**Kick-off: six-axis arc welding robot arm**

Builders of welding cells want an arm that they can bolt into their own cells and run from their own cabinets. We will supply a six-axis arc welding robot arm, complete with wire feeder and torch, at 1,000 a year.

**Work**
- Payload 6 kg at the tool flange, torch and holder included. Its centre of gravity may lie 100 mm ahead of the flange and 60 mm off its axis.
- Reach at least 1,200 mm from the waist axis to the wrist centre. Waist travel at least ±150°.
- Speed at least 140°/s on the three main axes and 340°/s on the three wrist axes.
- Repeatability ±0.2 mm.
- Steel wire of 1.2 mm at 16 m/min or more, 350 A, shielding gas.

**Fitting in**
- Floor mounting on four M16 bolts on a 300 mm square.
- Tool flange to ISO 9409-1-40-4-M6, since builders also hang their own tools on it.
- Cabinet supply: 200 V three-phase, 3,150 W of motor power for the six axes together, 24 V for brakes and accessories, 5 V for encoders.
- Arms stand side by side: at most 700 mm across the body, hanging cables apart.
- At most 175 kg with all welding gear.

**Surroundings and upkeep**
- Spatter and grinding dust, two shifts. Motor and encoder cables may not hang loose along the arm.
- Every axis holds its position when power fails. If a main axis runs on at full speed with rated load, the arm must stop itself without breaking.
- Joints are greased without being opened. After a motor change, the axes must find zero again without measuring gear.

We machine, cut sheet, weld, paint and assemble in house. Foundries, forges, moulders, gear cutters, heat treaters, cable makers and drive suppliers are within reach.

The designer's answer:

## What the payload asks of each axis

The payload's centre lies 200 mm ahead of the bend axis and 60 mm aside, so its lever is √(200² + 60²) = 209 mm. It weighs 59 N and needs 12.3 N m. The wrist's own weight adds about 1.2 N m.

I estimate the elbow at 13 kg, the forearm at 9, the wrist at 2, the feeder and torch gear at 8, and the lower arm group at 23 kg, centred 0.2 m from the shoulder.

| Axis | Holding torque needed, N m | Rated, N m | Drive |
|---|---|---|---|
| Waist | none on a level floor | 225 | 750 W, 119 to 1 |
| Shoulder | 38 kg × 9.81 × 0.525 + 45 = 241 | 412 | 1,000 W, 125 to 1 |
| Elbow | about 106, forearm level | 412 | 1,000 W, 125 to 1 |
| Roll | 13.5 | 35 | 200 W, 80 to 1 |
| Bend | 13.5 | 15 | 100 W, 80 to 1 |
| Twist | 59 N × 0.06 m = 3.5 | 10 | 100 W, 50 to 1 |

The motors add up to 3,150 W. Speed fixes the ratios: 140°/s × 125 / 6 is 2,917 rpm, just under the large motors' 3,000. The bend axis is the tight one, with 10% in hand.

## Where the weight of the drives goes

| Choice | Alternative | Why it loses |
|---|---|---|
| Elbow driven from the shoulder by crank and rod | Motor and reducer at the elbow | 13.6 kg at 525 mm adds 70 N m to the shoulder, and fills the elbow |
| Waist motor beside a hollow reducer | Motor on the waist axis | It closes the only straight way up for the cables |
| Wrist motors in the forearm, with belts | Motors on the bend axis | 46 + 84 mm on each side is 260 mm across; the forearm is 140 |
| Feeder on the elbow | Feeder on the turret | The torch cable must span the stretched arm; from the elbow, 1.3 m is enough |

The lower arm is 525 mm long. The forearm is 680 mm long and sits 150 mm above the elbow axis.

## The parallelogram and its limits

Crank and elbow lever are both 205 mm, and the rod is as long as the lower arm. A parallelogram loses its lever as it folds, so the elbow stops 60° each way from square. There the lever is 205 × cos 60° = 102 mm, and the peak torque of 1,020 N m puts 10 kN into the rod.

The rod pulls beside the crank's lever, 18 mm from its face. The 20 mm pin bends with 10 kN × 18 mm = 180 N m, or 229 MPa, so it is 42CrMo4. The lever is a channel with a 30 mm floor at the pin.

At the elbow's limit the arm is still 17.6° short of straight. Shoulder to wrist is then 1,207 mm, and 160 mm of shoulder offset makes the reach 1,367 mm.

The two shoulder drives face each other between the turret's cheeks. The hubs together are 138 mm wide in a gap of 145. A bearing steadies one hub on the other. With 174 mm of motor outside each drum, the body is 598 mm across.

The lower arm is a cast box, about 125 × 110 mm with 7 mm walls. Peak shoulder torque stresses it to about 10 MPa, so stiffness and casting set its walls, not strength.

## Getting cables through a waist that turns 340°

A fixed steel tube passes through the waist reducer. Inside it a 40 mm cable tube turns with the turret and takes the harness down to a drum in the base. There 1,160 mm of braided harness lies as a flat spiral on a greased plastic sheet. The waist winds it on and off, so it bends instead of twisting.

From the turret the harness loops into the lower arm and rises through a slot in the elbow's pivot lug. There it meets the wrist harness, which goes on through the hollow roll reducer. Outside the arm stay the welding lead, wire conduit and torch cable, the leads and gas hose at feeder and torch, and the short leads of the turret's three motors.

## Lost motion at the torch

Cycloidal reducers carry the main axes and strain wave units the wrist. The waist's extra gear pair sits ahead of its reducer, which divides the play: 0.16 mm at the teeth / 82.5 / 32.5 × 1,367 is 0.08 mm at the wrist. A spigot and dowels fix the torch's place.

The twist drive crosses the bend axis through mitre gears. Bending the wrist therefore turns the twist motor too, and the controller must correct for it.

## Stopping an arm that runs on

All six axis motors have a spring-applied brake. At the waist, a dog in the turret meets a 30 mm steel pin that rocks in a polyurethane bush. I estimate 140 J over 14 mm, which is 20 kN at the end. Polyurethane buffers, 45 × 40 mm, stop the shoulder and elbow.

Only the controller keeps the forearm off the base and the floor, and the cable boom behind the elbow off the turret and the floor, so a main axis that runs on can drive one into the other. With the lower arm 60° forward and the forearm hanging, the wrist centre is 560 + 525 × cos 60° − 680 = 142 mm above the floor, and the payload's centre lies 200 mm beyond it. A buffered stop between crank and turret must limit how far the forearm tips, both down and back and up past upright; its angles have to be worked out, and so does a place clear of the lower arm and the crank's lever, which sweep the room round the hubs. It costs working room close to the base, near the floor and overhead.

## Feeding the wire

A 40 mm roll at 160 rpm gives 20 m/min. The motor's 3 N m pushes with 150 N. Laminate bushes and plates keep the live roll and torch socket off the feeder body and the robot.

## Materials and processes at 1,000 a year

| Pieces | Material | Process |
|---|---|---|
| Base | Cast iron | Sand cast over one core, milled |
| Turret, lower arm, rod, elbow housing, forearm with sleeve and covers, wrist body | Aluminium A356 | Sand cast, machined |
| Motor mounts, crank, elbow nose, feeder body | Aluminium A356 | Gravity die cast, machined |
| Pins, shafts, cartridges, flange | C45, 42CrMo4 | Turned; bearing journals ground |
| Waist gears | 42CrMo4 | Hobbed, hardened |
| Brackets, plates | S235 | Laser cut, some bent |
| Arm and elbow covers, bulkheads | Aluminium 5052 | Laser cut |
| Torch clamp and cap | Aluminium 6061 | Milled |
| Feeder insulation | Phenolic laminate | Turned, milled |
| Current-carrying pieces | Brass, copper | Turned, bent |
| Gaskets, glide sheet | NBR, sponge, PP | Die cut |

Hollow pieces need sand cores. Most open pieces come out of a metal die. Most cast walls have 1.2° of draft, and the hubs' pockets 2°.

Motors, reducers, bearings, seals, belts, mitre gears, buffers, shock sensor, torch cable and connectors are bought.

## Putting it together and looking after it

1. Join waist reducer, turret and base. Lay the cable spiral, then close the base.
2. Join lower arm, crank and rod, and lower them between the cheeks. The motor mounts plug in from outside.
3. Hang the elbow on its two pins, shim its taper bearings and pin the rod.
4. Fit the roll drive and sleeve, thread the wrist harness, then add forearm, wrist and belts.
5. Close the covers on their gaskets. Fit feeder and torch.

Waist, shoulder drives, elbow bearings and the wrist's mitre gears have grease ports outside. Pins through reamed holes set waist, shoulder, elbow and bend to zero; notches set roll and twist. The elbow cover comes off with the feeder in place.

The three strain wave units still need grease ports within reach from outside; where their cases can be drilled has to be settled with the supplier. A question to the buyer: may the sealed ball bearings run on their first filling until they are replaced?

## Check against the brief

| Target | Verdict |
|---|---|
| 6 kg at 100 and 60 mm | Held, by estimated link weights: bend 13.5 of 15 N m; acceleration and the torch cable's pull have to be worked out |
| Reach 1,200 mm | Met: 1,367 mm |
| Waist ±150° | Met: ±170° |
| 140 and 340°/s | Main axes met: at most 2,917 of 3,000 rpm. Roll and bend need 340 × 80 / 6 = 4,533 rpm, which the motors' supplier must confirm |
| ±0.2 mm | To be tested |
| Wire 16 m/min | Met: 20 m/min |
| 350 A and gas | Torch cable rated 350 A. The 50 mm² welding lead carries about 285 A without pause: it must grow to 70 mm², or the buyer name a shorter duty. Heating of torch and welding lead, and gas flow, to be tested |
| Floor bolts, tool flange | Met: four 18 mm holes on a 300 mm square; four M6 on a 40 mm circle |
| 200 V, 3,150 W, 24 V, 5 V | Met: 750 + 2 × 1,000 + 200 + 2 × 100 = 3,150 W at 200 V; brakes and feeder take 24 V, encoders 5 V |
| 700 mm across | Met: 598 mm with the waist straight ahead |
| 175 kg | 158 kg by estimate; to be weighed |
| Spatter and dust | Gaskets and seals fitted; to be tested. Reducer and bearing life in two shifts is still to be calculated |
| No loose motor or encoder cables along the arm | Met: axis cables inside the arm, the feed motor's lead tied to boom and bracket; one braided loop at the shoulder lies open |
| Holding without power | A brake on every axis; holding torque to be tested |
| Stopping at full speed | Missed where the forearm or its load can strike the base or the floor, or the cable boom the turret or the floor; otherwise to be tested, once the shoulder's and elbow's energies are known; the waist's is an estimate |
| Greasing without opening | Met where there are ports; missed at the three strain wave units and the sealed ball bearings, which keep their first filling. Its life is to be tested |
| Finding zero | Met by pins of 4 to 6 mm at waist, shoulder, elbow and bend; how closely the notches bring back roll and twist is to be tested |

Trade-offs, of which the second and third stay open:
- The elbow's 120° of travel keeps the wrist centre at least 470 mm from the shoulder axis.
- The controller, not a stop, must keep the torch off the forearm. A test must show whether the shock sensor halts the wrist in time.
- At peak torque with the elbow at its limit, each rod bearing carries 5 kN, about its static rating, with nothing left for shock. It needs larger bearings, or less torque near the stops. The rod joints need a life test, and so does the cable spiral.
- The torch connector is our own pattern, so torch cables are made up to our drawing.

## Still missing: the forearm's stop and the strain wave units' grease ports

The model that follows has neither. Both hold up its release, and so do the welding lead, the rod bearings and the buyer's answer on the ball bearings.

design.py (build123d, millimetres) builds the pieces and their assembly, and ends with product, the parts list, where each made piece names the folder of its shop programs. Its other words: bodies: what moves as one, the first standing still; joins: how the copies of a body hold; joints: a tree, each at 0 in the pose drawn; after: joints that move first; holds_by: the pair that keeps a setting, or hand, or load; loops: pins that close a linkage; couples: gears, screws, belts and cables; followers: pushed along until they touch; springs: their two ends; cables: drawn only; order: each copy with the way it comes from, and how far; show: about six seconds of the product at work; stands: false if it is held, hung or bolted down; mounted: what a wall, door or bench holds; comes_out: pulls right out; yearly: how many are made in a year; spec: the ratings, loads, sizes and flows of such a product; drives: what moves each axis; tools: tool points with their payload; unit: two parts of one bought reducer or screw; harnesses: wires and cables with their ends, holds and runs, cut to length. Part 1 of 6:

FILE: design.py
"""Six-axis arc welding robot with a parallel link, wire feeder and torch."""

import math
from collections import namedtuple
from functools import cache

from build123d import *


# ---------------------------------------------------------------- axes and pose
SHOULDER_OUT, SHOULDER_UP = 160, 560
ARM_LENGTH, CRANK_LENGTH = 525, 205  # the sides of the parallelogram
ELBOW_OFFSET, FOREARM_LENGTH, FLANGE_LENGTH = 150, 680, 100
LEAN, PITCH, BEND = 31, 26.5, 82  # lower arm back from upright, forearm up from level, wrist down from the forearm
DRAFT, DIE_DRAFT, STOCK = 1.2, 2, 3  # of the castings
ELBOW_SWING = 60  # each way, from square to the lower arm
SHOULDER_SWING = (-150, 90)  # from upright
OVERRUN, BUMPER_D, BUMPER_HIGH = 0.5, 30, 25  # degrees from the end of a range to its rubber stop, and the stop's size
MAIN_BUMPER_D, MAIN_BUMPER_HIGH, BUMPER_STROKE = 45, 40, 15  # the large stop, which takes an axis at full speed, and the room for it to give
ZERO_AT = (66, 66)  # x, z: a pin through drum and hub sets the lower arm upright and the crank level
GASKET, GASKET_GAP, SPONGE, SPONGE_GAP = 1, 0.8, 3, 2  # rubber on machined faces, sponge on cast ones: free and squeezed

# ---------------------------------------------------------------- base
BASE_R, BASE_TOP, BASE_WALL, BASE_DECK = 218, 148, 8, 11
FOOT, FOOT_HIGH, FOOT_PITCH, FOOT_HOLE, SCALLOP_R = 364, 22, 300, 18, 25
BOX_END, BOX_HALF, BOX_TOP = 288, 122, 134  # the connector box at the rear
WINDOW, PLATE, PLATE_THICK, PLATE_Z = (196, 92), (226, 120), 4, 64
PAD_R, PAD_LOW, PAD_TOP, WAIST_SEAT = 86, 128, 154, 150  # under the waist reducer
BASE_REST, REST_TURN, BASE_EARTH = (113, 100, 122), -35, (222, 0, 96)  # where the cable rest hangs, and the earth screws stand
SEAT_GROOVE = (74, 82, 2.3)  # for an O-ring 75 x 3: inside, outside, depth
BUFFER_X, BUFFER_D, BUFFER_HIGH, BUFFER_FLOOR = 170, 70, 60, 85
STOP_PIN_D, STOP_PIN_TOP, DOG_WIDE = 30, 180, 26
WAIST_ZERO_X = 232  # a pin through the turret's ear into the base sets the waist's zero
TRAY_R, TRAY_SEAT, TRAY_THICK, GLIDE_THICK = 198, 7, 2, 1
GALLERY_R, GALLERY_Z, GALLERY_LENGTH, GALLERY_TURN, GALLERY_FALL = 31, 140, 184, 67.5, 3  # the waist's grease goes in under the reducer, and comes out on the table
GALLERY = Rot(0, 0, GALLERY_TURN) * Pos(GALLERY_R, 0, GALLERY_Z) * Rot(0, 90 + GALLERY_FALL, 0)

# ---------------------------------------------------------------- turret
TABLE_R, SKIRT_LOW, SKIRT_WALL, TABLE_TOP, TABLE_UNDER = 222, 149, 7, 262, 247
CHEEK_OUT, CHEEK_IN, CHEEK_WALL, DRUM_R, DRUM_FACE = 122, 72.5, 9, 101, 125
CHEEK = [(-225, 157, 4), (178, 157, 4), (178, 262, 6), (88, 312, 15), (88, 402, 25), (-50, 500, 40), (-85, 575, 6), (-225, 575, 6)]
CHEEK_POCKET = [(-213, 264, 12), (76, 264, 12), (76, 395, 14), (-62, 494, 8), (-118, 458, 60), (-213, 458, 12)]
FOOT_POCKET, FOOT_WALL = (CHEEK_POCKET[0][0], -170, SKIRT_LOW + 22, TABLE_UNDER + 2, 10), 12  # inside the skirt
FAR_CHEEK = [CHEEK[0], (14, 157, 4), (14, 455, 25), *CHEEK[5:]]  # it ends ahead of the waist motor
FAR_POCKET = [CHEEK_POCKET[0], (2, 264, 12), (2, 448, 14), *CHEEK_POCKET[3:]]
WAIST_FLANGE, WAIST_RING_R, WAIST_MOTOR_SEAT = 202, 117, 263
PINION_BORE, PINION_WALL = 54, 9
GEAR_MODULE, PINION_TEETH, WHEEL_TEETH, BACKLASH = 1.5, 30, 110, 0.08
WAIST_CENTRES, WAIST_MOTOR_TURN = GEAR_MODULE * (PINION_TEETH + WHEEL_TEETH) / 2, 36  # the motor stands beside the rod's plane
WAIST_MOTOR_AT = tuple(Vector(WAIST_CENTRES, 0).rotate(Axis.Z, WAIST_MOTOR_TURN))[:2]
POST_AT, POST_SEAT = (-26, -45), 262  # of the cable post
CHEEK_PORTS = [(8, -1, 378), (-28, 1, 395), (-28, 1, 310)]  # x, side, z: to the shoulder, elbow and waist motors
# It is slung with the lower arm 15 forward and the forearm 70 down: the centre of gravity then hangs 190 under the eyes, and the arm is clear of the slings.
LIFT_AT, LIFT_SPAN = (-SHOULDER_OUT, 0, SHOULDER_UP + DRUM_R - 3), 182  # a seat on each drum for an eye bolt DIN 580 M12
INLET_Y = 84  # the grease inlet at the back of each drum

# ---------------------------------------------------------------- lower arm, crank and rod
HUB_R, HUB_IN, HUB_OUT, CASE_SEAT, HUB_FLOOR = 100, 1.5, 69, 34, 11
ARM_ROWS = [(25, -93, 66, 62), (110, -89, 48, 60), (170, -86, 42, 57), (300, -84, 41, 55), (350, -83, 44, 57), (425, -78, 66, 84), (445, -72, 62, 85)]  # z, front, rear, half width
ARM_EDGE, ARM_WALL, CROTCH = 13, 7, 428
FORK_IN, FORK_OUT, FORK_R = 51, 85, 46
HATCH, HATCH_OPENING, HATCH_AT, HATCH_FACE, HATCH_THICK = (88, 124), (64, 100), (-21, 218), 58, 2
ARM_RIB = (-54, 26, 332, 338, 2.5)  # across each side, below the flare
ARM_PORT, PORT_D = Pos(44.7, -28, 136) * Rot(0, 84.3, 0), 34  # the cables' way in, square to the rear wall
ARM_PAD = (HATCH_AT[0], 59, HATCH_AT[1])  # on the far side, with threads for the user's fittings
BULKHEAD, BULKHEAD_SCREWS, BULKHEAD_THICK, BULKHEAD_HOLE = (112, 84), (100, 56), 2, 30  # one shuts the arm's mouth and one the elbow's floor
MOUTH, ARM_MOUTH, ELBOW_FLOOR = (86, 60), (-7, 0, CROTCH + 1), (8, 0, 61)  # the mouth's size, and the middles of their pads
ROD_DEEP, ROD_HALF, EYE_R, EYE_HALF, CLEVIS_IN, CLEVIS_OUT = 34, 14, 31, 16, 18, 33
ROD_RELIEF = 73  # from the shoulder axis to the flat in each hub that the rod folds into
LEVER_IN, LEVER_OUT = CLEVIS_IN, 48  # the crank's lever lies beside the rod
LEVER_R = 27
CRANK_BACK, CRANK_FLOOR, CRANK_RIM = 20, 50, 64  # the lever is a channel, open away from the rod
CRANK_BOW, CRANK_ROOT, WASHER_SEAT = (100, 144), 8, 38  # the centre of its hollow edge, its fillet to the hub, the counterbore for its pin's washer
FOLD_X, FOLD_Z = [round(CRANK_LENGTH * share(math.radians(ELBOW_SWING + OVERRUN)), 1) for share in (math.cos, math.sin)]  # the crank's pin, where the linkage meets a stop
ELBOW_STOPS = [(FOLD_X - LEVER_R - BUMPER_HIGH, (LEVER_IN + LEVER_OUT) / 2, FOLD_Z), (FOLD_X - EYE_R - 0.7 - BUMPER_HIGH, 0, 335)]  # on the lower arm's back, for the crank and for the elbow's eye
ROD_STOP = (FOLD_X - ROD_DEEP / 2 - MAIN_BUMPER_HIGH, 7, 231)  # between them: the rod meets it at both ends of the elbow's range

# ---------------------------------------------------------------- elbow
ELBOW_FRONT, ELBOW_REAR, ELBOW_LOW, ELBOW_CHIN, ELBOW_TOP = -120, 252, 50, 58, 222
ELBOW_HALF, PANEL_HALF, PANEL_LOW, ELBOW_WALL = 80, 86, 116, 6
LUG_HALF, LUG_R, LUG_SLOT, COVER_THICK = 48, 43, 18, 6
FLOOR_RIB = [(94, 0), (110, 5), (156, 5), (168, 0)]  # x, rise: it carries the web of the rod's eye across to the side walls
ELBOW_OPENING = (-62, ELBOW_REAR - 16, -63, 63, 14)  # under the cover
NOSE_PLATE, NOSE_END, NOSE_R, ROLL_SEAT = 134, 150, 66, 134  # ahead of the elbow axis
BELT_PITCH, SMALL_TEETH, ROLL_TEETH = 3, 30, 48
ROLL_MOTOR_AT, ROLL_MOTOR_SEAT, ROLL_PLATE_THICK, ROLL_BELT_AT = (-32.8, 42), 70, 5, 92.5
REST_AT, ELBOW_STAY = (205, 0, 58), (90, -58, 64)  # of the wrist harness and the arm harness
REAR_PAD, REAR_PAD_LOW = ELBOW_REAR + 4, 130  # milled square to the top; the housing stands on it while its front is cut
ELBOW_PORT, ELBOW_GAS = (REAR_PAD, -45, 185), (REAR_PAD, -10, 185)  # the feeder's socket and gas union
ROLL_POSTS = [(9, 62), (-62, -2)]

# ---------------------------------------------------------------- forearm and wrist
SLEEVE_R, SLEEVE_START, SLEEVE_END, ROOT_FLANGE = 67.5, 155, 280, 12
FOREARM_ROWS = [(-286, 67, 46), (-360, 65, 50), (-440, 61, 50.5), (-520, 56, 48.5), (-600, 51.5, 46.5), (-FOREARM_LENGTH, 48, 44)]  # x, half height at the crown and at the sides
SIDE, PRONG_IN, FORK_DEPTH, FOREARM_WALL = 46, 35, 100, 6
MOTOR_WINDOW, MOTOR_WINDOW_X = (200, 65), -409
FOREARM_PAD, COVER_PLUG_X = (-450, 0, 69), -656  # a boss for the user's fittings; the plug over each belt
COVER_RIM = [(-312, 35, 12), (-420, -449, 500), (-FOREARM_LENGTH, 0, 44.5), (-420, 449, 500), (-312, -35, 12)]  # circles that the rim runs round
COVER_HIGH, COVER_EDGE, COVER_WALL = 24, 15, 3.5
BEND_BELT, TWIST_BELT, WRIST_BELT_AT, WRIST_PLATE_THICK = 531, 669, 60.5, 4
BEND_MOTOR_X, TWIST_MOTOR_X = [(belt - BELT_PITCH * SMALL_TEETH) / 2 - FOREARM_LENGTH for belt in (BEND_BELT, TWIST_BELT)]
WRIST_R, WRIST_HALF, WRIST_NOSE_R, WRIST_NOSE = 44, 32.5, 38.5, 62
MITRE_TEETH, MITRE_HUB, MITRE_BACK = 20, 16, 21  # module 1: the tips, 21.4 across, pass the 6805; from the apex to the hub's end
BEND_ZERO_R = 34.5  # a pin through the far prong sets the wrist straight

# ---------------------------------------------------------------- feeder and torch
WIRE_Y, WIRE_Z, WIRE_D = -20, 445, 1.2  # the wire's line above the elbow axis
BRACKET_X, BRACKET_Y, BRACKET_WIDE, BRACKET_THICK, BRACKET_TOE, SHELF = -115, -15, 60, 8, -70, 330
FEEDER_FRONT, FEEDER_REAR, FEEDER_FOOT, FEEDER_TOP = -118, 6, SHELF + 6, 484
FEEDER_BACK, FEEDER_FLOOR, FEEDER_FACE = 9, -2, -36
ROLL_X, ROLL_D, IDLER_D, KNOB_X, PIVOT_AT = -55, 40, 30, -88, (-12, 472)
ROLL_Z, IDLER_Z = WIRE_Z - ROLL_D / 2, WIRE_Z + (IDLER_D + WIRE_D) / 2
CONDUIT_X, TAIL_Y, TAIL_UP, TAIL_D, TAIL_START, TAIL_LENGTH = 132, -45, 20, 25, 188, 414
TAIL_WALL = 3
KNEE, KNEE_THICK, TORCH_TILT, SENSOR_AT, SENSOR_D, SENSOR_HIGH = 42, 6, 26, 36, 48, 42
CLAMP_REACH, CLAMP_THICK, HANDLE_D = 68, 16, 22
NECK_D, NECK_WALL, NECK_START, NECK_RUNS, NECK_R, NECK_BEND = 12, 2.5, -16, (38, 42), 60, 26
NECK_SLEEVE_D = 15

# ---------------------------------------------------------------- bought units
Servo = namedtuple("Servo", "frame flange pilot pcd hole shaft reach stator brake length cap")
MAIN_SERVO = Servo(120, 14, 110, 145, 9, 19, 55, 96, 136, 174, 84)
WAIST_SERVO = Servo(80, 8, 70, 90, 5.5, 19, 35, 100, 138, 170, 66)
ROLL_SERVO = Servo(60, 7, 50, 70, 4.5, 11, 30, 62, 94, 122, 52)
WRIST_SERVO = Servo(60, 6, 50, 70, 4.5, 8, 19, 40, 62, 84, 52)
COARSE = {3: 0.5, 4: 0.7, 5: 0.8, 6: 1, 8: 1.25, 10: 1.5, 12: 1.75, 16: 2}
CLEARANCE = {3: 3.4, 4: 4.5, 5: 5.5, 6: 6.6, 8: 9, 10: 11}
HEAD = {3: (5.5, 2.5), 4: (7, 3), 5: (8.5, 4), 6: (10, 5), 8: (13, 6), 10: (16, 8), 12: (18, 10)}  # ISO 4762: head and key

# ---------------------------------------------------------------- frames of the links
PX, NX, PY, NY, PZ, NZ = (1, 0, 0), (-1, 0, 0), (0, 1, 0), (0, -1, 0), (0, 0, 1), (0, 0, -1)
UP, DOWN = (Align.CENTER, Align.CENTER, Align.MIN), (Align.CENTER, Align.CENTER, Align.MAX)
NEAR, FAR, AHEAD, AFT, FLIP = Rot(90, 0, 0), Rot(-90, 0, 0), Rot(0, -90, 0), Rot(0, 90, 0), Rot(180, 0, 0)  # where a piece's z points
FLOOR = Location()
PANEL = Plane((BOX_END + GASKET_GAP, 0, PLATE_Z), PY, PX).location
SHOULDER = Pos(-SHOULDER_OUT, 0, SHOULDER_UP)
ARM, CRANK = SHOULDER * Rot(0, LEAN, 0), SHOULDER * Rot(0, PITCH, 0)
ROD = CRANK * Pos(CRANK_LENGTH, 0, 0) * Rot(0, LEAN - PITCH, 0)
ELBOW = ARM * Pos(0, 0, ARM_LENGTH) * Rot(0, PITCH - LEAN, 0)
FOREARM = ELBOW * Pos(0, 0, ELBOW_OFFSET)
ROLL = FOREARM * AHEAD
FORK = FOREARM * Pos(-FOREARM_LENGTH, 0, 0)
WRIST = FORK * Rot(0, 90 - BEND, 0)
TOOL = WRIST * Pos(0, 0, -FLANGE_LENGTH)
SENSOR_SEAT = Pos(-KNEE, 0, -KNEE_THICK / 2) * Rot(0, -TORCH_TILT, 0) * Pos(-SENSOR_AT, 0, -KNEE_THICK / 2)
SENSOR = TOOL * SENSOR_SEAT
TORCH = SENSOR * Pos(-CLAMP_REACH, 0, -SENSOR_HIGH - CLAMP_THICK / 2)
NOZZLE = TORCH * Pos(NECK_R, 0, NECK_START - NECK_RUNS[0]) * Rot(0, -NECK_BEND, 0) * Pos(-NECK_R, 0, -NECK_RUNS[1]) * FLIP
WIRE = ELBOW * Pos(0, WIRE_Y, WIRE_Z)
SHOULDER_STOPS = [SHOULDER * Rot(0, SHOULDER_SWING[0] - OVERRUN, 0) * Pos(ARM_ROWS[3][1] - MAIN_BUMPER_HIGH, 0, ARM_ROWS[3][0]) * AFT,  # in the table's front edge
                  SHOULDER * Rot(0, SHOULDER_SWING[1] + OVERRUN, 0) * Pos(ARM_ROWS[3][2] + MAIN_BUMPER_HIGH, -45, 230) * AHEAD]  # on a bracket of the near cheek, between the paths of the crank pin and the rod's clevis

# ---------------------------------------------------------------- features
Holes = namedtuple("Holes", "axis points steps tap pitch fit", defaults=(0, 0, ()))  # axis: out of the work; steps: (diameter, depth); fit: the diameters held to IT7
Flat = namedtuple("Flat", "axis centre size high", defaults=(2 * STOCK,))  # a machined face; size: along the other two of x, y, z


def at(frame, *point):
    """A point of a link, in the product's frame."""
    return [round(v, 4) for v in (frame * Pos(*point)).position]


def way(frame, *direction):
    return [round(v, 6) for v in (frame * Pos(*direction)).position - frame.position]


def across(axis):
    return [Vector(a) for a in (PX, PY, PZ) if not Vector(a).dot(Vector(axis))]


def ring(centre, axis, pcd, count, start=0.0):
    u, v = across(axis)
    turns = [math.radians(start + 360 * k / count) for k in range(count)]
    return [Vector(centre) + (u * math.cos(t) + v * math.sin(t)) * pcd / 2 for t in turns]


def grid(centre, axis, first, second):
    u, v = across(axis)
    return [Vector(centre) + u * a + v * b for a in sorted({-first / 2, first / 2}) for b in sorted({-second / 2, second / 2})]


def tapped(axis, points, size, depth, through=0, pitch=0):
    """Threads at their major diameter, with the tap drill's hole beyond them."""
    pitch = pitch or COARSE[size]
    return Holes(axis, points, [(size, depth), (size - pitch, through or depth + 3 * pitch)], size, pitch)


def clear(axis, points, size, depth, sunk=0):
    """Clearance holes, counterbored if the heads are sunk."""
    return Holes(axis, points, [(HEAD[size][0] + 1, sunk)] * bool(sunk) + [(CLEARANCE[size], depth)])


def bore(axis, point, *steps, fit=()):
    return Holes(axis, [point], list(steps), fit=fit)


def seat(axis, point, outside, depth, *beyond, grip=0.02):
    """For a bearing's outer ring, pressed in: N7."""
    d = round(outside - grip, 2)
    return bore(axis, point, (d, depth), *beyond, fit=(d,))


def reamed(axis, points, size, depth, blind=False):
    """For dowels and setting pins: H7."""
    return Holes(axis, points, [(size, depth)] + [(size - 0.2, depth + 2)] * blind, fit=(size,))


def grooved(radius, low, high, cord):
    """The corners of a groove in a spigot, for an O-ring of that cord."""
    floor = round(2 * radius) / 2 - cord + 0.5
    return [(radius, low), (floor, low), (floor, high), (radius, high)]


def lead_in(diameter):
    return 0.8 if diameter > 30 else 0.4


def machine(features):
    """Cuts faces, holes and seats into the part that is being built; each seat gets a lead-in."""
    cutters = []
    for feature in features.values():
        if isinstance(feature, Flat):
            face = Face.make_rect(*feature.size, Plane(feature.centre, across(feature.axis)[0], feature.axis))
            extrude(face, feature.high, dir=feature.axis, mode=Mode.SUBTRACT)
            continue
        top, corners = 0, []
        for diameter, depth in feature.steps:
            if depth > top:
                lead = lead_in(diameter) * (diameter in feature.fit)
                corners += [(diameter / 2 + lead, -top)] + [(diameter / 2, -top - lead)] * bool(lead) + [(diameter / 2, -depth)]
                top = depth
        cutter = Solid.revolve(half_section([(0, 1), (corners[0][0], 1), *corners[corners[0][0] == corners[1][0]:], (0, -top)]), 360, Axis.Z)
        cutters += [Plane(tuple(point), z_dir=feature.axis) * cutter for point in feature.points]
    if cutters:
        add(cutters, mode=Mode.SUBTRACT)


def chamfered(corners):
    """The points of an outline whose corners (a, b, chamfer) may be broken."""
    points = []
    for k, (a, b, *size) in enumerate(corners):
        for other in (corners[k - 1], corners[(k + 1) % len(corners)]) if size else ():
            share = size[0] / math.dist((a, b), other[:2])
            points.append((a + (other[0] - a) * share, b + (other[1] - b) * share))
        points += [] if size else [(a, b)]
    return points


def half_section(corners):
    """The sketch of a turned shape, from (radius, z, chamfer)."""
    return Face(Wire.make_polygon([(r, 0, z) for r, z in chamfered(corners)]))


def rounded_edges(corners, closed=True):
    edges, ends = [], []
    for k, (a, b, *size) in enumerate(corners):
        here = Vector(a, b)
        if not size or not size[0]:
            ends.append((here, here))
            continue
        back, on = [(Vector(*other[:2]) - here).normalized() for other in (corners[k - 1], corners[(k + 1) % len(corners)])]
        half = math.radians(back.get_angle(on)) / 2
        ends.append((here + back * size[0] / math.tan(half), here + (back + on).normalized() * size[0] * (1 / math.sin(half) - 1), here + on * size[0] / math.tan(half)))
    for k, points in enumerate(ends):
        edges += [Edge.make_three_point_arc(*points)] if len(points) == 3 else []
        edges += [Edge.make_line(points[-1], ends[(k + 1) % len(ends)][0])] if closed or k + 1 < len(ends) else []
    return edges


def rounded(corners):
    """A sketch from corners (a, b, radius)."""
    return Face(Wire(rounded_edges(corners)))


def oblong(a0, a1, b0, b1, radius):
    return rounded([(a0, b0, radius), (a1, b0, radius), (a1, b1, radius), (a0, b1, radius)])


def centred(size, radius):
    return oblong(-size[0] / 2, size[0] / 2, -size[1] / 2, size[1] / 2, radius)


def around(circles):
    """A sketch whose edge runs anticlockwise round circles (a, b, radius); a negative radius is a hollow."""
    normals, edges = [], []
    for (a, b, r), (c, d, s) in zip(circles, circles[1:] + circles[:1]):
        normals.append(math.atan2(d - b, c - a) - math.acos((r - s) / math.hypot(c - a, d - b)))
    spot = lambda circle, turn: Vector(circle[0] + circle[2] * math.cos(turn), circle[1] + circle[2] * math.sin(turn))
    for k, circle in enumerate(circles):
        sweep_angle = (normals[k] - normals[k - 1]) % math.copysign(math.tau, circle[2])
        edges.append(Edge.make_three_point_arc(*[spot(circle, normals[k - 1] + sweep_angle * share) for share in (0, 0.5, 1)]))
        edges.append(Edge.make_line(spot(circle, normals[k]), spot(circles[(k + 1) % len(circles)], normals[k])))
    return Face(Wire(edges))


def drafted(sketch, plane, high, edge=0, draft=DRAFT):
    """A sketch drawn up from a plane (down, if high is negative) with draft; its far edge is rounded."""
    with BuildPart() as slab:
        face, direction = plane * sketch, plane.z_dir * math.copysign(1, high)
        extrude(face if face.normal_at().dot(direction) > 0 else -face, abs(high), taper=draft)
        if edge:
            fillet(slab.faces().sort_by(Axis((0, 0, 0), direction))[-1].edges(), edge)
    return slab.part


def two_sided(sketch, half, edge=0, middle=0):
    """A side view drawn out to both sides of a parting plane at y = middle."""
    return drafted(sketch, Plane.XZ.offset(-middle), half, edge) + drafted(sketch, Plane.XZ.offset(-middle), -half, edge)


def disc(a, b, radius):
    return Face(Wire.make_circle(radius, Plane((a, b, 0))))


def strip(line, thick, wide):
    """A bent strip along a middle line of corners (x, z, radius), centred on y = 0."""
    path = Plane.XZ * Wire(rounded_edges(line, closed=False))
    return Solid.sweep(Face.make_rect(wide, thick, Plane(path @ 0, PY, path % 0)), path)


# ================================================================ base
BASE_CUTS = {
    "sole": Flat(NZ, (35, 0, 0), (540, 460)),
    "pad": Flat(PZ, (0, 0, PAD_TOP), (2 * PAD_R + 4, 2 * PAD_R + 4)),
    "panel": Flat(PX, (BOX_END, 0, BOX_TOP / 2), (2 * BOX_HALF + 4, BOX_TOP + 8)),
    "anchors": Holes(PZ, grid((0, 0, FOOT_HIGH), PZ, FOOT_PITCH, FOOT_PITCH), [(32, 1.5)]),
    "anchor holes": Holes(NZ, grid((0, 0, 0), NZ, FOOT_PITCH, FOOT_PITCH), [(FOOT_HOLE, FOOT_HIGH)]),
    "cover seat": bore(NZ, (0, 0, 0), (2 * TRAY_R + 2, TRAY_SEAT)),
    "cover": tapped(NZ, ring((0, 0, TRAY_SEAT), NZ, 372, 4, 45), 5, 10),
    "seat": bore(PZ, (0, 0, PAD_TOP), (150, PAD_TOP - WAIST_SEAT), (2 * GALLERY_R + 7, PAD_TOP - WAIST_SEAT + 3), (50, PAD_TOP - PAD_LOW), fit=(150, 50)),
    "grease": bore(PZ, (*at(GALLERY, 0, 0, 0)[:2], PAD_TOP), (6, PAD_TOP - GALLERY_Z + 5)),
    "under": bore(NZ, (0, 0, PAD_LOW), (146, 2)),
    "carrier": clear(NZ, ring((0, 0, PAD_LOW + 2), NZ, 120, 8), 10, WAIST_SEAT - PAD_LOW - 2),
    "tube": tapped(NZ, ring((0, 0, PAD_LOW + 2), NZ, 66, 4, 45), 4, 9),
    "rest": tapped(NZ, ring(BASE_REST, NZ, 18, 2, REST_TURN), 6, 12),
    "buffer": bore(PZ, (BUFFER_X, 0, BASE_TOP), (BUFFER_D, BASE_TOP - BUFFER_FLOOR), fit=(BUFFER_D,)),
    "zero": reamed(PZ, [(WAIST_ZERO_X, 0, BASE_TOP)], 6, 10, blind=True),
    "plate": tapped(PX, [(BOX_END, y, PLATE_Z + z) for y in (-105, -35, 35, 105) for z in (-53, 53)], 5, 10),
}
BASE_JIG = {"fixture": clear(PZ, ring((0, 0, BASE_TOP), PZ, 320, 4, 22), 8, BASE_DECK)}
BASE_EARTHS = {"earth": tapped(PX, grid(BASE_EARTH, PX, 24, 0), 5, 10)}  # in the casting, behind the window
BASE_PORT = {
    "grease inlet": tapped(tuple(way(GALLERY, *PZ)), [at(GALLERY, 0, 0, GALLERY_LENGTH)], 12, 14, GALLERY_LENGTH / 2, 1.5),
    "gallery": bore(tuple(way(GALLERY, *PZ)), at(GALLERY, 0, 0, GALLERY_LENGTH / 2), (9, GALLERY_LENGTH / 2)),
}
ANCHORS = [(point.X, point.Y) for point in BASE_CUTS["anchors"].points]


@cache
def base_room():
    parting, ceiling = Plane.XY.offset(-STOCK), BASE_TOP - BASE_DECK
    with BuildPart() as room:
        add(drafted(disc(0, 0, BASE_R - BASE_WALL), parting, ceiling + STOCK, 6))
        add(drafted(oblong(120, BOX_END - 14, BASE_WALL - BOX_HALF, BOX_HALF - BASE_WALL, 10), parting, BOX_TOP - BASE_WALL + STOCK, 4))
        for x, y in ANCHORS:
            add(drafted(disc(x, y, SCALLOP_R + 13), Plane.XY.offset(BASE_TOP), -BASE_TOP - 2 * STOCK), mode=Mode.SUBTRACT)
        add(drafted(disc(0, 0, PAD_R), Plane.XY.offset(BASE_TOP), PAD_LOW - BASE_TOP, 4), mode=Mode.SUBTRACT)
        with PolarLocations(0, 4, 45):  # ribs from the pad to the anchors
            add(drafted(oblong(70, 190, -5, 5, 2), Plane.XY.offset(BASE_TOP), -19, 1), mode=Mode.SUBTRACT)
        x, y, z = BASE_REST
        add(Pos(x, y) * Rot(0, 0, REST_TURN) * drafted(oblong(-22, 22, -13, 13, 6), Plane.XY.offset(BASE_TOP), z - BASE_TOP), mode=Mode.SUBTRACT)
        add(Rot(0, 0, GALLERY_TURN) * drafted(oblong(PAD_R - 9, BASE_R, -12, 12, 3), Plane.XY.offset(BASE_TOP), -30, 2), mode=Mode.SUBTRACT)  # round the grease gallery
        for sketch in (disc(BUFFER_X, 0, BUFFER_D / 2 + 11), oblong(BUFFER_X, BASE_EARTH[0] + 1, -24, 24, 4)):  # the buffer's pot, and the earth pad on it
            add(drafted(sketch, Plane.XY.offset(BASE_TOP), BUFFER_FLOOR - BASE_WALL - BASE_TOP), mode=Mode.SUBTRACT)
    return room.part


@cache
def base_blank():
    parting = Plane.XY.offset(-STOCK)
    with BuildPart() as casting:
        add(drafted(disc(0, 0, BASE_R), parting, BASE_TOP + STOCK, 8))
        add(drafted(oblong(120, BOX_END + STOCK + 2, -BOX_HALF, BOX_HALF, 12), parting, BOX_TOP + STOCK, 6))
        for x, y in ANCHORS:  # room for the anchor bolts
            add(drafted(disc(x, y, SCALLOP_R + 3), Plane.XY.offset(BASE_TOP + 1), FOOT_HIGH - BASE_TOP - 3), mode=Mode.SUBTRACT)
        add(drafted(oblong(-FOOT / 2, FOOT / 2, -FOOT / 2, FOOT / 2, 30), parting, FOOT_HIGH + STOCK, 3))
        add(drafted(disc(0, 0, PAD_R), Plane.XY.offset(BASE_TOP - 1), PAD_TOP + STOCK - BASE_TOP + 1))
        add(drafted(oblong(BASE_R - 12, WAIST_ZERO_X + 11, -11, 11, 10), Plane.XY.offset(BOX_TOP - 1), BASE_TOP - BOX_TOP + 1, 2))
        add(drafted(disc(BUFFER_X, 0, BUFFER_D / 2 - STOCK), Plane.XY.offset(BASE_TOP), BUFFER_FLOOR + STOCK - BASE_TOP, 3), mode=Mode.SUBTRACT)
    return casting.part


def make_base():
    with BuildPart() as base:
        add(base_blank())
        add(base_room(), mode=Mode.SUBTRACT)
        machine(BASE_CUTS | BASE_JIG | BASE_EARTHS)
        machine(BASE_PORT)
        with Locations(GALLERY * Pos(0, 0, GALLERY_LENGTH / 2)):
            Cone(3.5, 5.2, 1, align=DOWN, mode=Mode.SUBTRACT)  # the first drill's point centres the second
        with Locations(GALLERY):
            Cone(0, 4.48, 2.7, align=DOWN, mode=Mode.SUBTRACT)
        with BuildSketch(Plane(PANEL)):
            RectangleRounded(*WINDOW, 11)
        extrude(amount=-20, mode=Mode.SUBTRACT)
        revolve(half_section(sleeve(*SEAT_GROOVE[:2], WAIST_SEAT - SEAT_GROOVE[2], WAIST_SEAT)), Axis.Z, mode=Mode.SUBTRACT)
    return base.part


# ================================================================ turret
MOUNT_FLANGE = 16  # of the motor mount, sunk into the drum
TURRET_CUTS = {
    **{f"drum {side}": Flat((0, side, 0), (-SHOULDER_OUT, side * DRUM_FACE, SHOULDER_UP), (2 * DRUM_R + 8, 2 * DRUM_R + 8)) for side in (-1, 1)},
    **{f"bore {side}": bore((0, side, 0), (-SHOULDER_OUT, side * DRUM_FACE, SHOULDER_UP), (177, MOUNT_FLANGE), (130, DRUM_FACE - CHEEK_IN), fit=(130,)) for side in (-1, 1)},
    **{f"mount {side}": tapped((0, side, 0), ring((-SHOULDER_OUT, side * (DRUM_FACE - MOUNT_FLANGE), SHOULDER_UP), PY, 156, 8, 22.5), 8, 20) for side in (-1, 1)},
    **{f"port {k}": bore((0, side, 0), (x, side * CHEEK_OUT, z), (22, CHEEK_WALL)) for k, (x, side, z) in zip("abc", CHEEK_PORTS)},
    **{f"zero {side}": reamed((0, side, 0), [at(SHOULDER, ZERO_AT[0], side * DRUM_FACE, ZERO_AT[1])], 5, DRUM_FACE - CHEEK_IN) for side in (-1, 1)},
    "sole": Flat(NZ, (12, 0, SKIRT_LOW + STOCK), (2 * TABLE_R + 28, 2 * TABLE_R + 4)),
    "waist zero": reamed(NZ, [(WAIST_ZERO_X, 0, SKIRT_LOW + STOCK)], 6, 14),
    "ring": bore(NZ, (0, 0, WAIST_FLANGE - STOCK), (226, STOCK), (182, STOCK + 18), fit=(182,)),
    "case": tapped(NZ, ring((0, 0, WAIST_FLANGE), NZ, 204, 8, WAIST_MOTOR_TURN + 22.5), 10, 21),
    "seal": bore(NZ, (0, 0, TABLE_UNDER - 5), (72, 10), (54, POST_SEAT - TABLE_UNDER + 5), fit=(72,)),
    "motor seat": bore(PZ, (*WAIST_MOTOR_AT, WAIST_MOTOR_SEAT + 5), (108, 5), (70, 10), (PINION_BORE, 48.5), fit=(70,)),
    "motor": tapped(PZ, ring((*WAIST_MOTOR_AT, WAIST_MOTOR_SEAT), PZ, WAIST_SERVO.pcd, 4, 45), 5, 10),
    **{f"eye seat {side}": bore(PZ, Vector(LIFT_AT) + (0, side * LIFT_SPAN / 2, 5), (40, 5)) for side in (-1, 1)},
    "lifting eyes": tapped(PZ, grid(LIFT_AT, PZ, 0, LIFT_SPAN), 12, 21, 26.5),
}
TURRET_JIG = {
    "fixture": clear(PZ, grid((5, 0, POST_SEAT + 2), PZ, 360, 80), 8, 17),
    "post": tapped(PZ, grid((*POST_AT, POST_SEAT), PZ, 18, 0), 6, 9.5, 12),
    "stay": tapped(PZ, grid((0, 45, POST_SEAT), PZ, 16, 0), 6, 12.5, 14.5),
    "grease": tapped(PZ, ring((0, 0, POST_SEAT), PZ, 128, 2, 125), 10, 10, POST_SEAT - TABLE_UNDER, 1),
    "earth": tapped(PZ, grid((-85, 32, POST_SEAT), PZ, 0, 24), 5, 9.5, 12),
    "grease pipes": clear(PX, grid((DRUM_R - SHOULDER_OUT, 0, SHOULDER_UP), PX, 2 * INLET_Y, 0), 10, DRUM_R - 63),
    **{f"{name} stop": tapped(tuple(way(place, *PZ)), [place.position], 8, 14, 16) for name, place in zip(("front", "rear"), SHOULDER_STOPS)},
}


def stop_bracket():
    """It reaches in from the near cheek, under the lower arm"""
    (x, y, z), r, root = SHOULDER_STOPS[1].position, MAIN_BUMPER_D / 2, 396
    with BuildPart() as bracket:
        extrude(Plane.YZ.offset(x) * rounded([(4 - CHEEK_OUT, root), (-CHEEK_IN, root), (y + r, z - 22, 10), (y + r, z + 2), (y - r - 3, z + 2), (4 - CHEEK_OUT, 430, 10)]), 2 * r, both=True)
        extrude(Plane.XZ * rounded([(x - r - 1, root), (x + r - 8, root), (x + r + 1, z - 22), (x + r + 1, z + 2), (x - r - 1, z + 2)]), CHEEK_OUT, both=True, mode=Mode.INTERSECT)
        extrude(rounded([(0, -CHEEK_OUT), (x + r + 0.5, -CHEEK_OUT), (x + r + 0.5, y + r + 0.5, r + 0.5), (0, y + r + 0.5)]), SHOULDER_UP, mode=Mode.INTERSECT)  # the rod's clevis passes this corner
        split(bisect_by=Plane(SHOULDER_STOPS[1]), keep=Keep.BOTTOM)
    return bracket.part


@cache
def turret_blank():
    with BuildPart() as blank:
        revolve(Plane.XZ * rounded([(0, SKIRT_LOW - 8), (TABLE_R, SKIRT_LOW - 8), (TABLE_R, TABLE_TOP - 2, 10), (0, TABLE_TOP + 8)]), Axis.Z)
        extrude(Plane.XY.offset(SKIRT_LOW - 8) * oblong(TABLE_R - 20, WAIST_ZERO_X + 11, -11, 11, 10), STOCK + 22)
        add(two_sided(oblong(-260, 260, SKIRT_LOW - 2.8, 300, 10), TABLE_R + 1), mode=Mode.INTERSECT)
        add([drafted(rounded(CHEEK), Plane.XZ, CHEEK_OUT), drafted(rounded(FAR_CHEEK), Plane.XZ, -CHEEK_OUT)])
        add(two_sided(disc(-SHOULDER_OUT, SHOULDER_UP, DRUM_R + 2), DRUM_FACE + STOCK, 7))
        add(drafted(disc(*WAIST_MOTOR_AT, 59), Plane.XY.offset(TABLE_UNDER), WAIST_MOTOR_SEAT + STOCK - TABLE_UNDER))
        add(stop_bracket())
        with Locations(SHOULDER_STOPS[0]):
            Cone(MAIN_BUMPER_D / 2 + 3, MAIN_BUMPER_D / 2 + 9, 30, align=UP, mode=Mode.SUBTRACT)
        with Locations(SHOULDER_STOPS[0] * Pos(0, 0, MAIN_BUMPER_HIGH - BUMPER_STROKE)):  # the table's edge stands back, so that the lower arm meets only the buffer
            Box(90, 2 * HUB_OUT, BUMPER_STROKE, align=UP, mode=Mode.SUBTRACT)
    return blank.part


@cache
def turret_gap():
    """The room between the cheeks, in which the hubs and the crank swing."""
    return two_sided(oblong(-290, 250, TABLE_TOP - 5, SHOULDER_UP + DRUM_R + 25, 12), CHEEK_IN, 6)


def turret_bore():
    ends = [drafted(disc(-SHOULDER_OUT, SHOULDER_UP, 85.5), Plane.XZ.offset(side * 112), side * 48) for side in (-1, 1)]
    return two_sided(disc(-SHOULDER_OUT, SHOULDER_UP, 64), DRUM_FACE) + ends


@cache
def turret_rooms():
    with BuildPart() as upper:
        add(turret_gap())
        add([drafted(rounded(pocket), Plane.XZ, side * (CHEEK_OUT - CHEEK_WALL), 6) for pocket, side in ((CHEEK_POCKET, 1), (FAR_POCKET, -1))])
        add(drafted(oblong(-125, 50, -63, 63, 12), Plane.XY.offset(TABLE_UNDER), POST_SEAT - TABLE_UNDER), mode=Mode.SUBTRACT)
        add(drafted(disc(*WAIST_MOTOR_AT, 62), Plane.XY.offset(TABLE_UNDER), 28), mode=Mode.SUBTRACT)  # under the waist motor
        add(stop_bracket(), mode=Mode.SUBTRACT)
        add(turret_bore())
    with BuildPart() as lower:
        inside, low = TABLE_R - SKIRT_WALL, WAIST_FLANGE - STOCK
        revolve(Plane.YZ * rounded([(0, SKIRT_LOW - 20), (inside, SKIRT_LOW - 20), (inside, TABLE_UNDER + 3, 8), (WAIST_RING_R, TABLE_UNDER + 1, 8), (WAIST_RING_R, low), (88, low),
                                    (88, TABLE_UNDER, 4), (57, TABLE_UNDER), (53, TABLE_UNDER - 5), (0, TABLE_UNDER - 5)]), Axis.Z)
        wall = around([(95, -56, 4), (131, -56, -25), (WAIST_CENTRES, 0, PINION_BORE / 2 + PINION_WALL), (131, 56, -25), (95, 56, 4)])  # round the pinion, blended into the ring
        add(Rot(0, 0, WAIST_MOTOR_TURN) * drafted(wall, Plane.XY.offset(TABLE_TOP), -52, 2), mode=Mode.SUBTRACT)
        with Locations((0, 0, low + 10)), PolarLocations((inside + WAIST_RING_R) / 2, 4, 45):
            Box(inside - WAIST_RING_R + 10, 8, 50, align=UP, mode=Mode.SUBTRACT)
        add(two_sided(oblong(*FOOT_POCKET), CHEEK_OUT - FOOT_WALL, 6))  # it hollows the cheeks' front feet, so that they freeze with the walls
        with Locations((-BUFFER_X - 15, 0, SKIRT_LOW - 2.4)):  # the dog that meets the stop pin
            Box(70, DOG_WIDE, 110, align=UP, mode=Mode.SUBTRACT)
        with Locations((18 - inside, 0, TABLE_TOP - 6)):  # backing for the lower arm's front stop
            Box(42, 66, 50, align=DOWN, mode=Mode.SUBTRACT)
    return upper.part, lower.part


def make_turret():
    with BuildPart() as turret:
        add(turret_blank())
        for room in turret_rooms():
            add(room, mode=Mode.SUBTRACT)
        machine(TURRET_CUTS | TURRET_JIG)
    return turret.part


# ================================================================ lower arm, crank and rod
def hub_cuts(side):
    """The seat of a shoulder reducer's case, open toward that side"""
    axis = (0, side, 0)
    return {
        "case seat": bore(axis, (0, side * HUB_OUT, 0), (162, HUB_OUT - CASE_SEAT), (133, HUB_OUT - HUB_FLOOR), fit=(133,)),
        "case": tapped(axis, ring((0, side * CASE_SEAT, 0), axis, 147, 16, 11.25), 6, 13),
        "zero": reamed(axis, [(ZERO_AT[0], side * HUB_OUT, ZERO_AT[1])], 5, 10, blind=True),
    }


def hub_ports(side):
    """The grease comes out behind the reducer"""
    return {"grease outlet": tapped(NZ, [(0, side * 16, -HUB_R - 1)], 10, 12, HUB_R - 64, 1)}


def hub_pocket(side):
    mouth = Plane.XZ.offset(-side * (HUB_OUT + STOCK))
    return drafted(disc(0, 0, 78), mouth, side * (HUB_OUT - CASE_SEAT), 3, 2) + drafted(disc(0, 0, 64.5), mouth, side * (HUB_OUT - HUB_FLOOR), 3, 2)


def rod_relief(side):
    """The flat in a hub that the rod folds into"""
    return drafted(oblong(ROD_RELIEF, HUB_R + 45, -76, 76, 7), Plane.XZ.offset(HUB_IN), -side * (ROD_HALF + 3) - HUB_IN, 6, DIE_DRAFT)


def eye_cuts(x):
    """The seat of two 6004 bearings behind a circlip"""
    return {
        **{f"eye {side}": bore((0, side, 0), (x, side * (EYE_HALF + 2), 0), (2 * EYE_R + 10, 2)) for side in (-1, 1)},
        "eye seat": seat(NY, (x, -EYE_HALF, 0), 42, EYE_HALF + 12, (36, 2 * EYE_HALF)),
    }


CIRCLIP_GROOVE = (44.5, -13.85, -12)  # DIN 472 for a bore of 42: diameter, from y, to y
CUP_GROOVES = [(49.5, -26.1, -24.25), (49.5, 24.25, 26.1)]  # for a bore of 47


def circlip_groove(x, groove=CIRCLIP_GROOVE):
    with Locations(Plane.XZ.offset(-groove[2]) * Pos(x, 0)):
        Cylinder(groove[0] / 2, groove[2] - groove[1], align=UP, mode=Mode.SUBTRACT)


HATCH_SCREWS = (HATCH[0] - 14, HATCH[1] - 14)
ARM_CUTS = {
    **hub_cuts(-1),
    "steady": seat(PY, (0, -HUB_IN, 0), 65, 6.5, (60, 7)),
    **{f"prong {side}": bore((0, side, 0), (0, side * (FORK_OUT + 1 + STOCK), ARM_LENGTH), (2 * FORK_R, STOCK)) for side in (-1, 1)},
    **{f"{name} pin": bore((0, side, 0), (0, side * (FORK_OUT + 1), ARM_LENGTH), (36, FORK_OUT + 1 - FORK_IN), fit=(36,)) for name, side in (("near", -1), ("far", 1))},
    **{f"cap {side}": tapped((0, side, 0), ring((0, side * (FORK_OUT + 1), ARM_LENGTH), PY, 62, 4, 45), 6, 14) for side in (-1, 1)},
    "hatch face": Flat(NY, (HATCH_AT[0], -HATCH_FACE, HATCH_AT[1]), (HATCH[0] + 6, HATCH[1] + 6)),
    "hatch": tapped(NY, grid((HATCH_AT[0], -HATCH_FACE, HATCH_AT[1]), NY, *HATCH_SCREWS), 4, 11, 11),
}
ARM_JIG = {
    "port": bore(tuple(way(ARM_PORT, *PZ)), at(ARM_PORT, 0, 0, 1), (PORT_D, 12)),
    "fixture": clear(NY, grid((0, -HUB_OUT, 0), NY, 180, 0), 8, HUB_OUT - HUB_IN),
    "fittings": tapped(PY, grid(ARM_PAD, PY, 40, 64), 6, 14, 14),
    "stops": tapped(PX, [*ELBOW_STOPS, ROD_STOP], 8, 15, 15),
    "bulkhead": tapped(PZ, grid(ARM_MOUTH, PZ, *BULKHEAD_SCREWS), 4, 11, 11),
    "drain": bore(PY, (HATCH_AT[0], ARM_ROWS[1][3], 118), (5, ARM_WALL + 1)),
}


def bulkhead_pad(middle):
    long, wide = [size / 2 + 1 for size in BULKHEAD]
    return Solid.extrude(Pos(middle) * oblong(-long, long, -wide, wide, 7), (0, 0, -8))


def arm_section(z, front, rear, half, edge):
    lean = half * math.tan(math.radians(DRAFT + 0.3))
    return Plane.XY.offset(z) * rounded([(front, 0), (front + lean, -half, edge), (rear - lean, -half, edge), (rear, 0), (rear - lean, half, edge), (front + lean, half, edge)])


@cache
def arm_blank():
    with BuildPart() as blank:
        loft([arm_section(*row, ARM_EDGE) for row in ARM_ROWS[:-1]], ruled=True)
        add(two_sided(around([(-66, CROTCH - 2, 13), (-70, 396, 12), (-16, 363, -50), (54, CROTCH - 2, 13), (0, ARM_LENGTH, FORK_R), (-108, 492, -55)]), FORK_OUT, 6))
        add(two_sided(disc(0, ARM_LENGTH, FORK_R - 3), FORK_OUT + 1 + STOCK))
        add(drafted(oblong(-HATCH[0] / 2 - 2, HATCH[0] / 2 + 2, -HATCH[1] / 2 - 2, HATCH[1] / 2 + 2, 8), Plane.XZ.offset(40).shift_origin((HATCH_AT[0], -40, HATCH_AT[1])), HATCH_FACE + 2 - 40))
        add(two_sided(oblong(*ARM_RIB), HATCH_FACE + 1))
        (x, y, z), (eye_x, _, eye_z) = ELBOW_STOPS
        for reach in (-y - 18, 6):
            add(drafted(oblong(x - 16, x + 0.3, z - 20, z + 20, 3), Plane.XZ, reach))
        add(two_sided(oblong(eye_x - 10, eye_x, eye_z - 19, eye_z + 19, 3), 19))
        (x, y, z), r = ROD_STOP, MAIN_BUMPER_D / 2
        for reach in (-ELBOW_STOPS[0][1] - 18, r - y):  # the pad runs out to the arm's edge, where it is fed
            add(drafted(oblong(x - 10, x + 0.1, z - r - 3, z + r + 3, 3), Plane.XZ, reach))
        for point in ARM_JIG["fittings"].points:
            add(drafted(disc(point.X, point.Z, 10), Plane.XZ.offset(-40), 40 - point.Y, 1))
        for sketch in (disc(0, 0, HUB_R + 6), oblong(-120, 120, -20, 68, 5)):  # the crank's hub turns here
            add(drafted(sketch, Plane.XZ.offset(-HUB_OUT), HUB_OUT + HUB_IN), mode=Mode.SUBTRACT)
        add(drafted(disc(0, 0, HUB_R + 0.5), Plane.XZ.offset(HUB_IN), HUB_OUT - HUB_IN, 3))
        add(hub_pocket(-1), mode=Mode.SUBTRACT)
    return blank.part


@cache
def arm_gap():
    return two_sided(oblong(-110, 100, CROTCH, ARM_LENGTH + FORK_R + 30, 12), FORK_IN, 8)


@cache
def arm_room():
    rows = [(114, *ARM_ROWS[1][1:]), *ARM_ROWS[2:5], (CROTCH - 10, -76, 60, 76)]
    with BuildPart() as room:
        loft([arm_section(z, front + ARM_WALL, rear - ARM_WALL, half - ARM_WALL, 6) for z, front, rear, half in rows], ruled=True)
        add(arm_gap())
        add(bulkhead_pad(ARM_MOUTH), mode=Mode.SUBTRACT)
        extrude(Pos(ARM_MOUTH[0], 0, CROTCH - 15) * centred(MOUTH, 16), 25)
        add(arm_hatch())
        with Locations(ELBOW_STOPS[1], ROD_STOP):
            Box(30, 26, 26, mode=Mode.SUBTRACT)
    return room.part


def arm_hatch():
    (x, z), (wide, high) = HATCH_AT, HATCH_OPENING
    return drafted(oblong(x - wide / 2, x + wide / 2, z - high / 2, z + high / 2, 12), Plane.XZ, HATCH_FACE + 30)


def make_lower_arm():
    with BuildPart() as arm:
        add(arm_blank())
        add([arm_room(), rod_relief(-1)], mode=Mode.SUBTRACT)
        machine(ARM_CUTS | ARM_JIG | hub_ports(-1))
    return arm.part


CRANK_PARTING = (CRANK_BACK + CRANK_RIM) / 2
CRANK_CUTS = {
    **hub_cuts(1),
    "hub face": bore(PY, (0, HUB_OUT + STOCK, 0), (2 * HUB_R + 6, STOCK)),
    "hub back": Flat(NY, (0, HUB_IN, 0), (2 * HUB_R + 4, 2 * HUB_R + 4)),
    "steady": bore(NY, (0, HUB_IN, 0), (40, HUB_FLOOR - HUB_IN), fit=(40,)),
    "boss in": bore(NY, (CRANK_LENGTH, LEVER_IN - 2, 0), (60, 2)),
    "boss out": bore(PY, (CRANK_LENGTH, CRANK_RIM, 0), (WASHER_SEAT, CRANK_RIM - LEVER_OUT)),
    "pin": bore(NY, (CRANK_LENGTH, LEVER_IN, 0), (20, LEVER_OUT - LEVER_IN), fit=(20,)),
}
CRANK_JIG = {"fixture": clear(PY, [(122, CRANK_FLOOR, -30), (162, CRANK_FLOOR, -17)], 8, CRANK_FLOOR - CRANK_BACK)}  # along the lever's middle

@cache
def crank_casting():
    parting = Plane.XZ.offset(-CRANK_PARTING)
    with BuildPart() as casting:
        add(drafted(disc(0, 0, HUB_R + 0.5), parting, CRANK_PARTING - HUB_IN + STOCK, 5))
        add(drafted(disc(0, 0, HUB_R + 0.5), parting, CRANK_PARTING - HUB_OUT - STOCK, 5))
        add(two_sided(around([(40, -46, 38), (CRANK_LENGTH, 0, LEVER_R), (*CRANK_BOW, -150)]), CRANK_RIM - CRANK_PARTING, 5, CRANK_PARTING))  # bowed, to clear the lower arm
        fillet(casting.edges(Select.NEW), CRANK_ROOT)
        add(drafted(disc(CRANK_LENGTH, 0, 21), parting, CRANK_PARTING - LEVER_IN + 2))
        channel = around([(96, -47, 6), (CRANK_LENGTH, 0, 15), (*CRANK_BOW, -162), (104, -26, 6)])
        add(drafted(channel, Plane.XZ.offset(-HUB_OUT - STOCK), HUB_OUT + STOCK - CRANK_FLOOR, 4, DIE_DRAFT), mode=Mode.SUBTRACT)
        add([hub_pocket(1), Rot(0, -2 - ELBOW_SWING, 0) * rod_relief(1)], mode=Mode.SUBTRACT)
    return casting.part


def make_crank():
    with BuildPart() as crank:
        add(crank_casting())
        machine(CRANK_CUTS | CRANK_JIG | hub_ports(1))
    return crank.part


CLEVIS_DEPTH = 50  # of the slot, below the pin
ROD_CUTS = {
    **eye_cuts(0),
    **{f"cheek {side}": bore((0, side, 0), (0, side * (CLEVIS_OUT + 2), ARM_LENGTH), (40, 2)) for side in (-1, 1)},
    "pin": bore(NY, (0, -CLEVIS_OUT, ARM_LENGTH), (20, 2 * CLEVIS_OUT), fit=(20,)),
}


@cache
def rod_casting():
    with BuildPart() as casting:
        add(two_sided(oblong(-ROD_DEEP / 2, ROD_DEEP / 2, 0, ARM_LENGTH - 60, 12), ROD_HALF, 8))
        add(two_sided(disc(0, 0, EYE_R), EYE_HALF + 2, 4))
        add(two_sided(around([(0, ARM_LENGTH - 76, 21), (0, ARM_LENGTH - 42, 35), (0, ARM_LENGTH, 35)]), CLEVIS_OUT + 2, 10))
    return casting.part


def clevis_slot():
    return oblong(-CLEVIS_IN, CLEVIS_IN, ARM_LENGTH - CLEVIS_DEPTH, ARM_LENGTH + 60, 11)


def make_link_rod():
    with BuildPart() as rod:
        add(rod_casting())
        extrude(Plane.YZ * clevis_slot(), 50, both=True, mode=Mode.SUBTRACT)
        machine(ROD_CUTS)
        circlip_groove(0)
    return rod.part


# ================================================================ elbow
NOSE_SCREWS = [(y, z) for z, half in ((72, 52), (206, 62)) for y in (-half, half)]
NOSE_DOWELS = [(-67, 76), (46, 211)]
COVER_SCREWS = [(x, y) for x in (-40, 80, 198, 230) for y in (-73, 73)]
BRACKET_SCREWS = [(x, BRACKET_Y + y) for x in (-93, -79) for y in (-18, 18)]
ELBOW_CUTS = {
    "top": Flat(PZ, ((ELBOW_FRONT + ELBOW_REAR) / 2, 0, ELBOW_TOP), (ELBOW_REAR - ELBOW_FRONT + 16, 2 * PANEL_HALF + 4)),
    "front": Flat(NX, (ELBOW_FRONT, 0, (ELBOW_CHIN + ELBOW_TOP) / 2), (2 * ELBOW_HALF + 4, ELBOW_TOP - ELBOW_CHIN + 14)),
    "rear": Flat(PX, (REAR_PAD, 0, (REAR_PAD_LOW + ELBOW_TOP) / 2), (2 * ELBOW_HALF, ELBOW_TOP - REAR_PAD_LOW + 4)),
    **{f"{name} ear": seat((0, side, 0), (0, side * LUG_HALF, 0), 47, LUG_HALF - LUG_SLOT, grip=0.05) for name, side in (("near", -1), ("far", 1))},  # one bore; each cup backs on a circlip
    **eye_cuts(CRANK_LENGTH),
    "nose": tapped(NX, [(ELBOW_FRONT, y, z) for y, z in NOSE_SCREWS], 8, 17),
    "dowels": reamed(NX, [(ELBOW_FRONT, y, z) for y, z in NOSE_DOWELS], 6, 10, blind=True),
    "cover": tapped(PZ, [(x, y, ELBOW_TOP) for x, y in COVER_SCREWS + BRACKET_SCREWS], 6, 12),
}
ELBOW_JIG = {
    "rest": tapped(PZ, grid(REST_AT, PZ, 18, 0), 6, 12),
    "stay": tapped(PZ, grid(Vector(ELBOW_STAY) + (0, 45), PZ, 16, 0), 6, 9.5, 12),
    "earth": tapped(PZ, grid(Vector(ELBOW_STAY) + (32, 50), PZ, 0, 24), 5, 9.5, 12),
    "bulkhead": tapped(PZ, grid(ELBOW_FLOOR, PZ, *BULKHEAD_SCREWS), 4, 9.5),
    "socket": tapped(PX, [ELBOW_PORT], 20, 13, 13, 1.5),
    "gas": tapped(PX, [ELBOW_GAS], 14, 13, 13, 1),
}
ELBOW_FIXTURE = {
    **{f"ear {side}": clear((0, side, 0), [(x, side * LUG_HALF, 31) for x in (-18, 18)], 6, LUG_HALF - LUG_SLOT) for side in (-1, 1)},
    "web": clear(PY, [(CRANK_LENGTH - 25, EYE_HALF - 2, 40)], 6, 2 * EYE_HALF - 4),
    "fittings": tapped(PX, grid((REAR_PAD, 0, 160), PX, 110, 0), 8, 13, 13),
}


@cache
def elbow_blank():
    top = ELBOW_TOP + STOCK
    with BuildPart() as panel:  # the upper half stands proud, and fades out toward the front
        add(two_sided(oblong(-70, ELBOW_REAR + 3, PANEL_LOW, top + 2, 8), PANEL_HALF, 4))
        for side in (-1, 1):
            split(bisect_by=Plane((10, side * PANEL_HALF, 0), z_dir=(-1, side * 7, 0)), keep=Keep.BOTTOM)
    with BuildPart() as blank:
        add(two_sided(rounded([(ELBOW_FRONT - 5, ELBOW_CHIN - 2, 8), (20, ELBOW_LOW - 1, 100), (ELBOW_REAR, ELBOW_LOW - 1, 12), (ELBOW_REAR, top + 1, 8), (ELBOW_FRONT - 5, top + 1, 8)]), ELBOW_HALF, 5))
        add(panel.part)
        add(two_sided(oblong(ELBOW_REAR - 5, REAR_PAD + STOCK + 0.5, REAR_PAD_LOW, ELBOW_TOP - 8, 3), 68, 2))
        add(two_sided(around([(0, 0, LUG_R), (82, 14, -34), (70, 66, 10), (-95, 70, 10), (-112, -2, -56)]), LUG_HALF, 5))
        add(two_sided(around([(CRANK_LENGTH, 0, EYE_R), (CRANK_LENGTH + 30, 62, 8), (CRANK_LENGTH - 70, 62, 8)]), EYE_HALF - 2, 4))
        add(two_sided(disc(CRANK_LENGTH, 0, EYE_R + 1), EYE_HALF + 2, 3))
    return blank.part
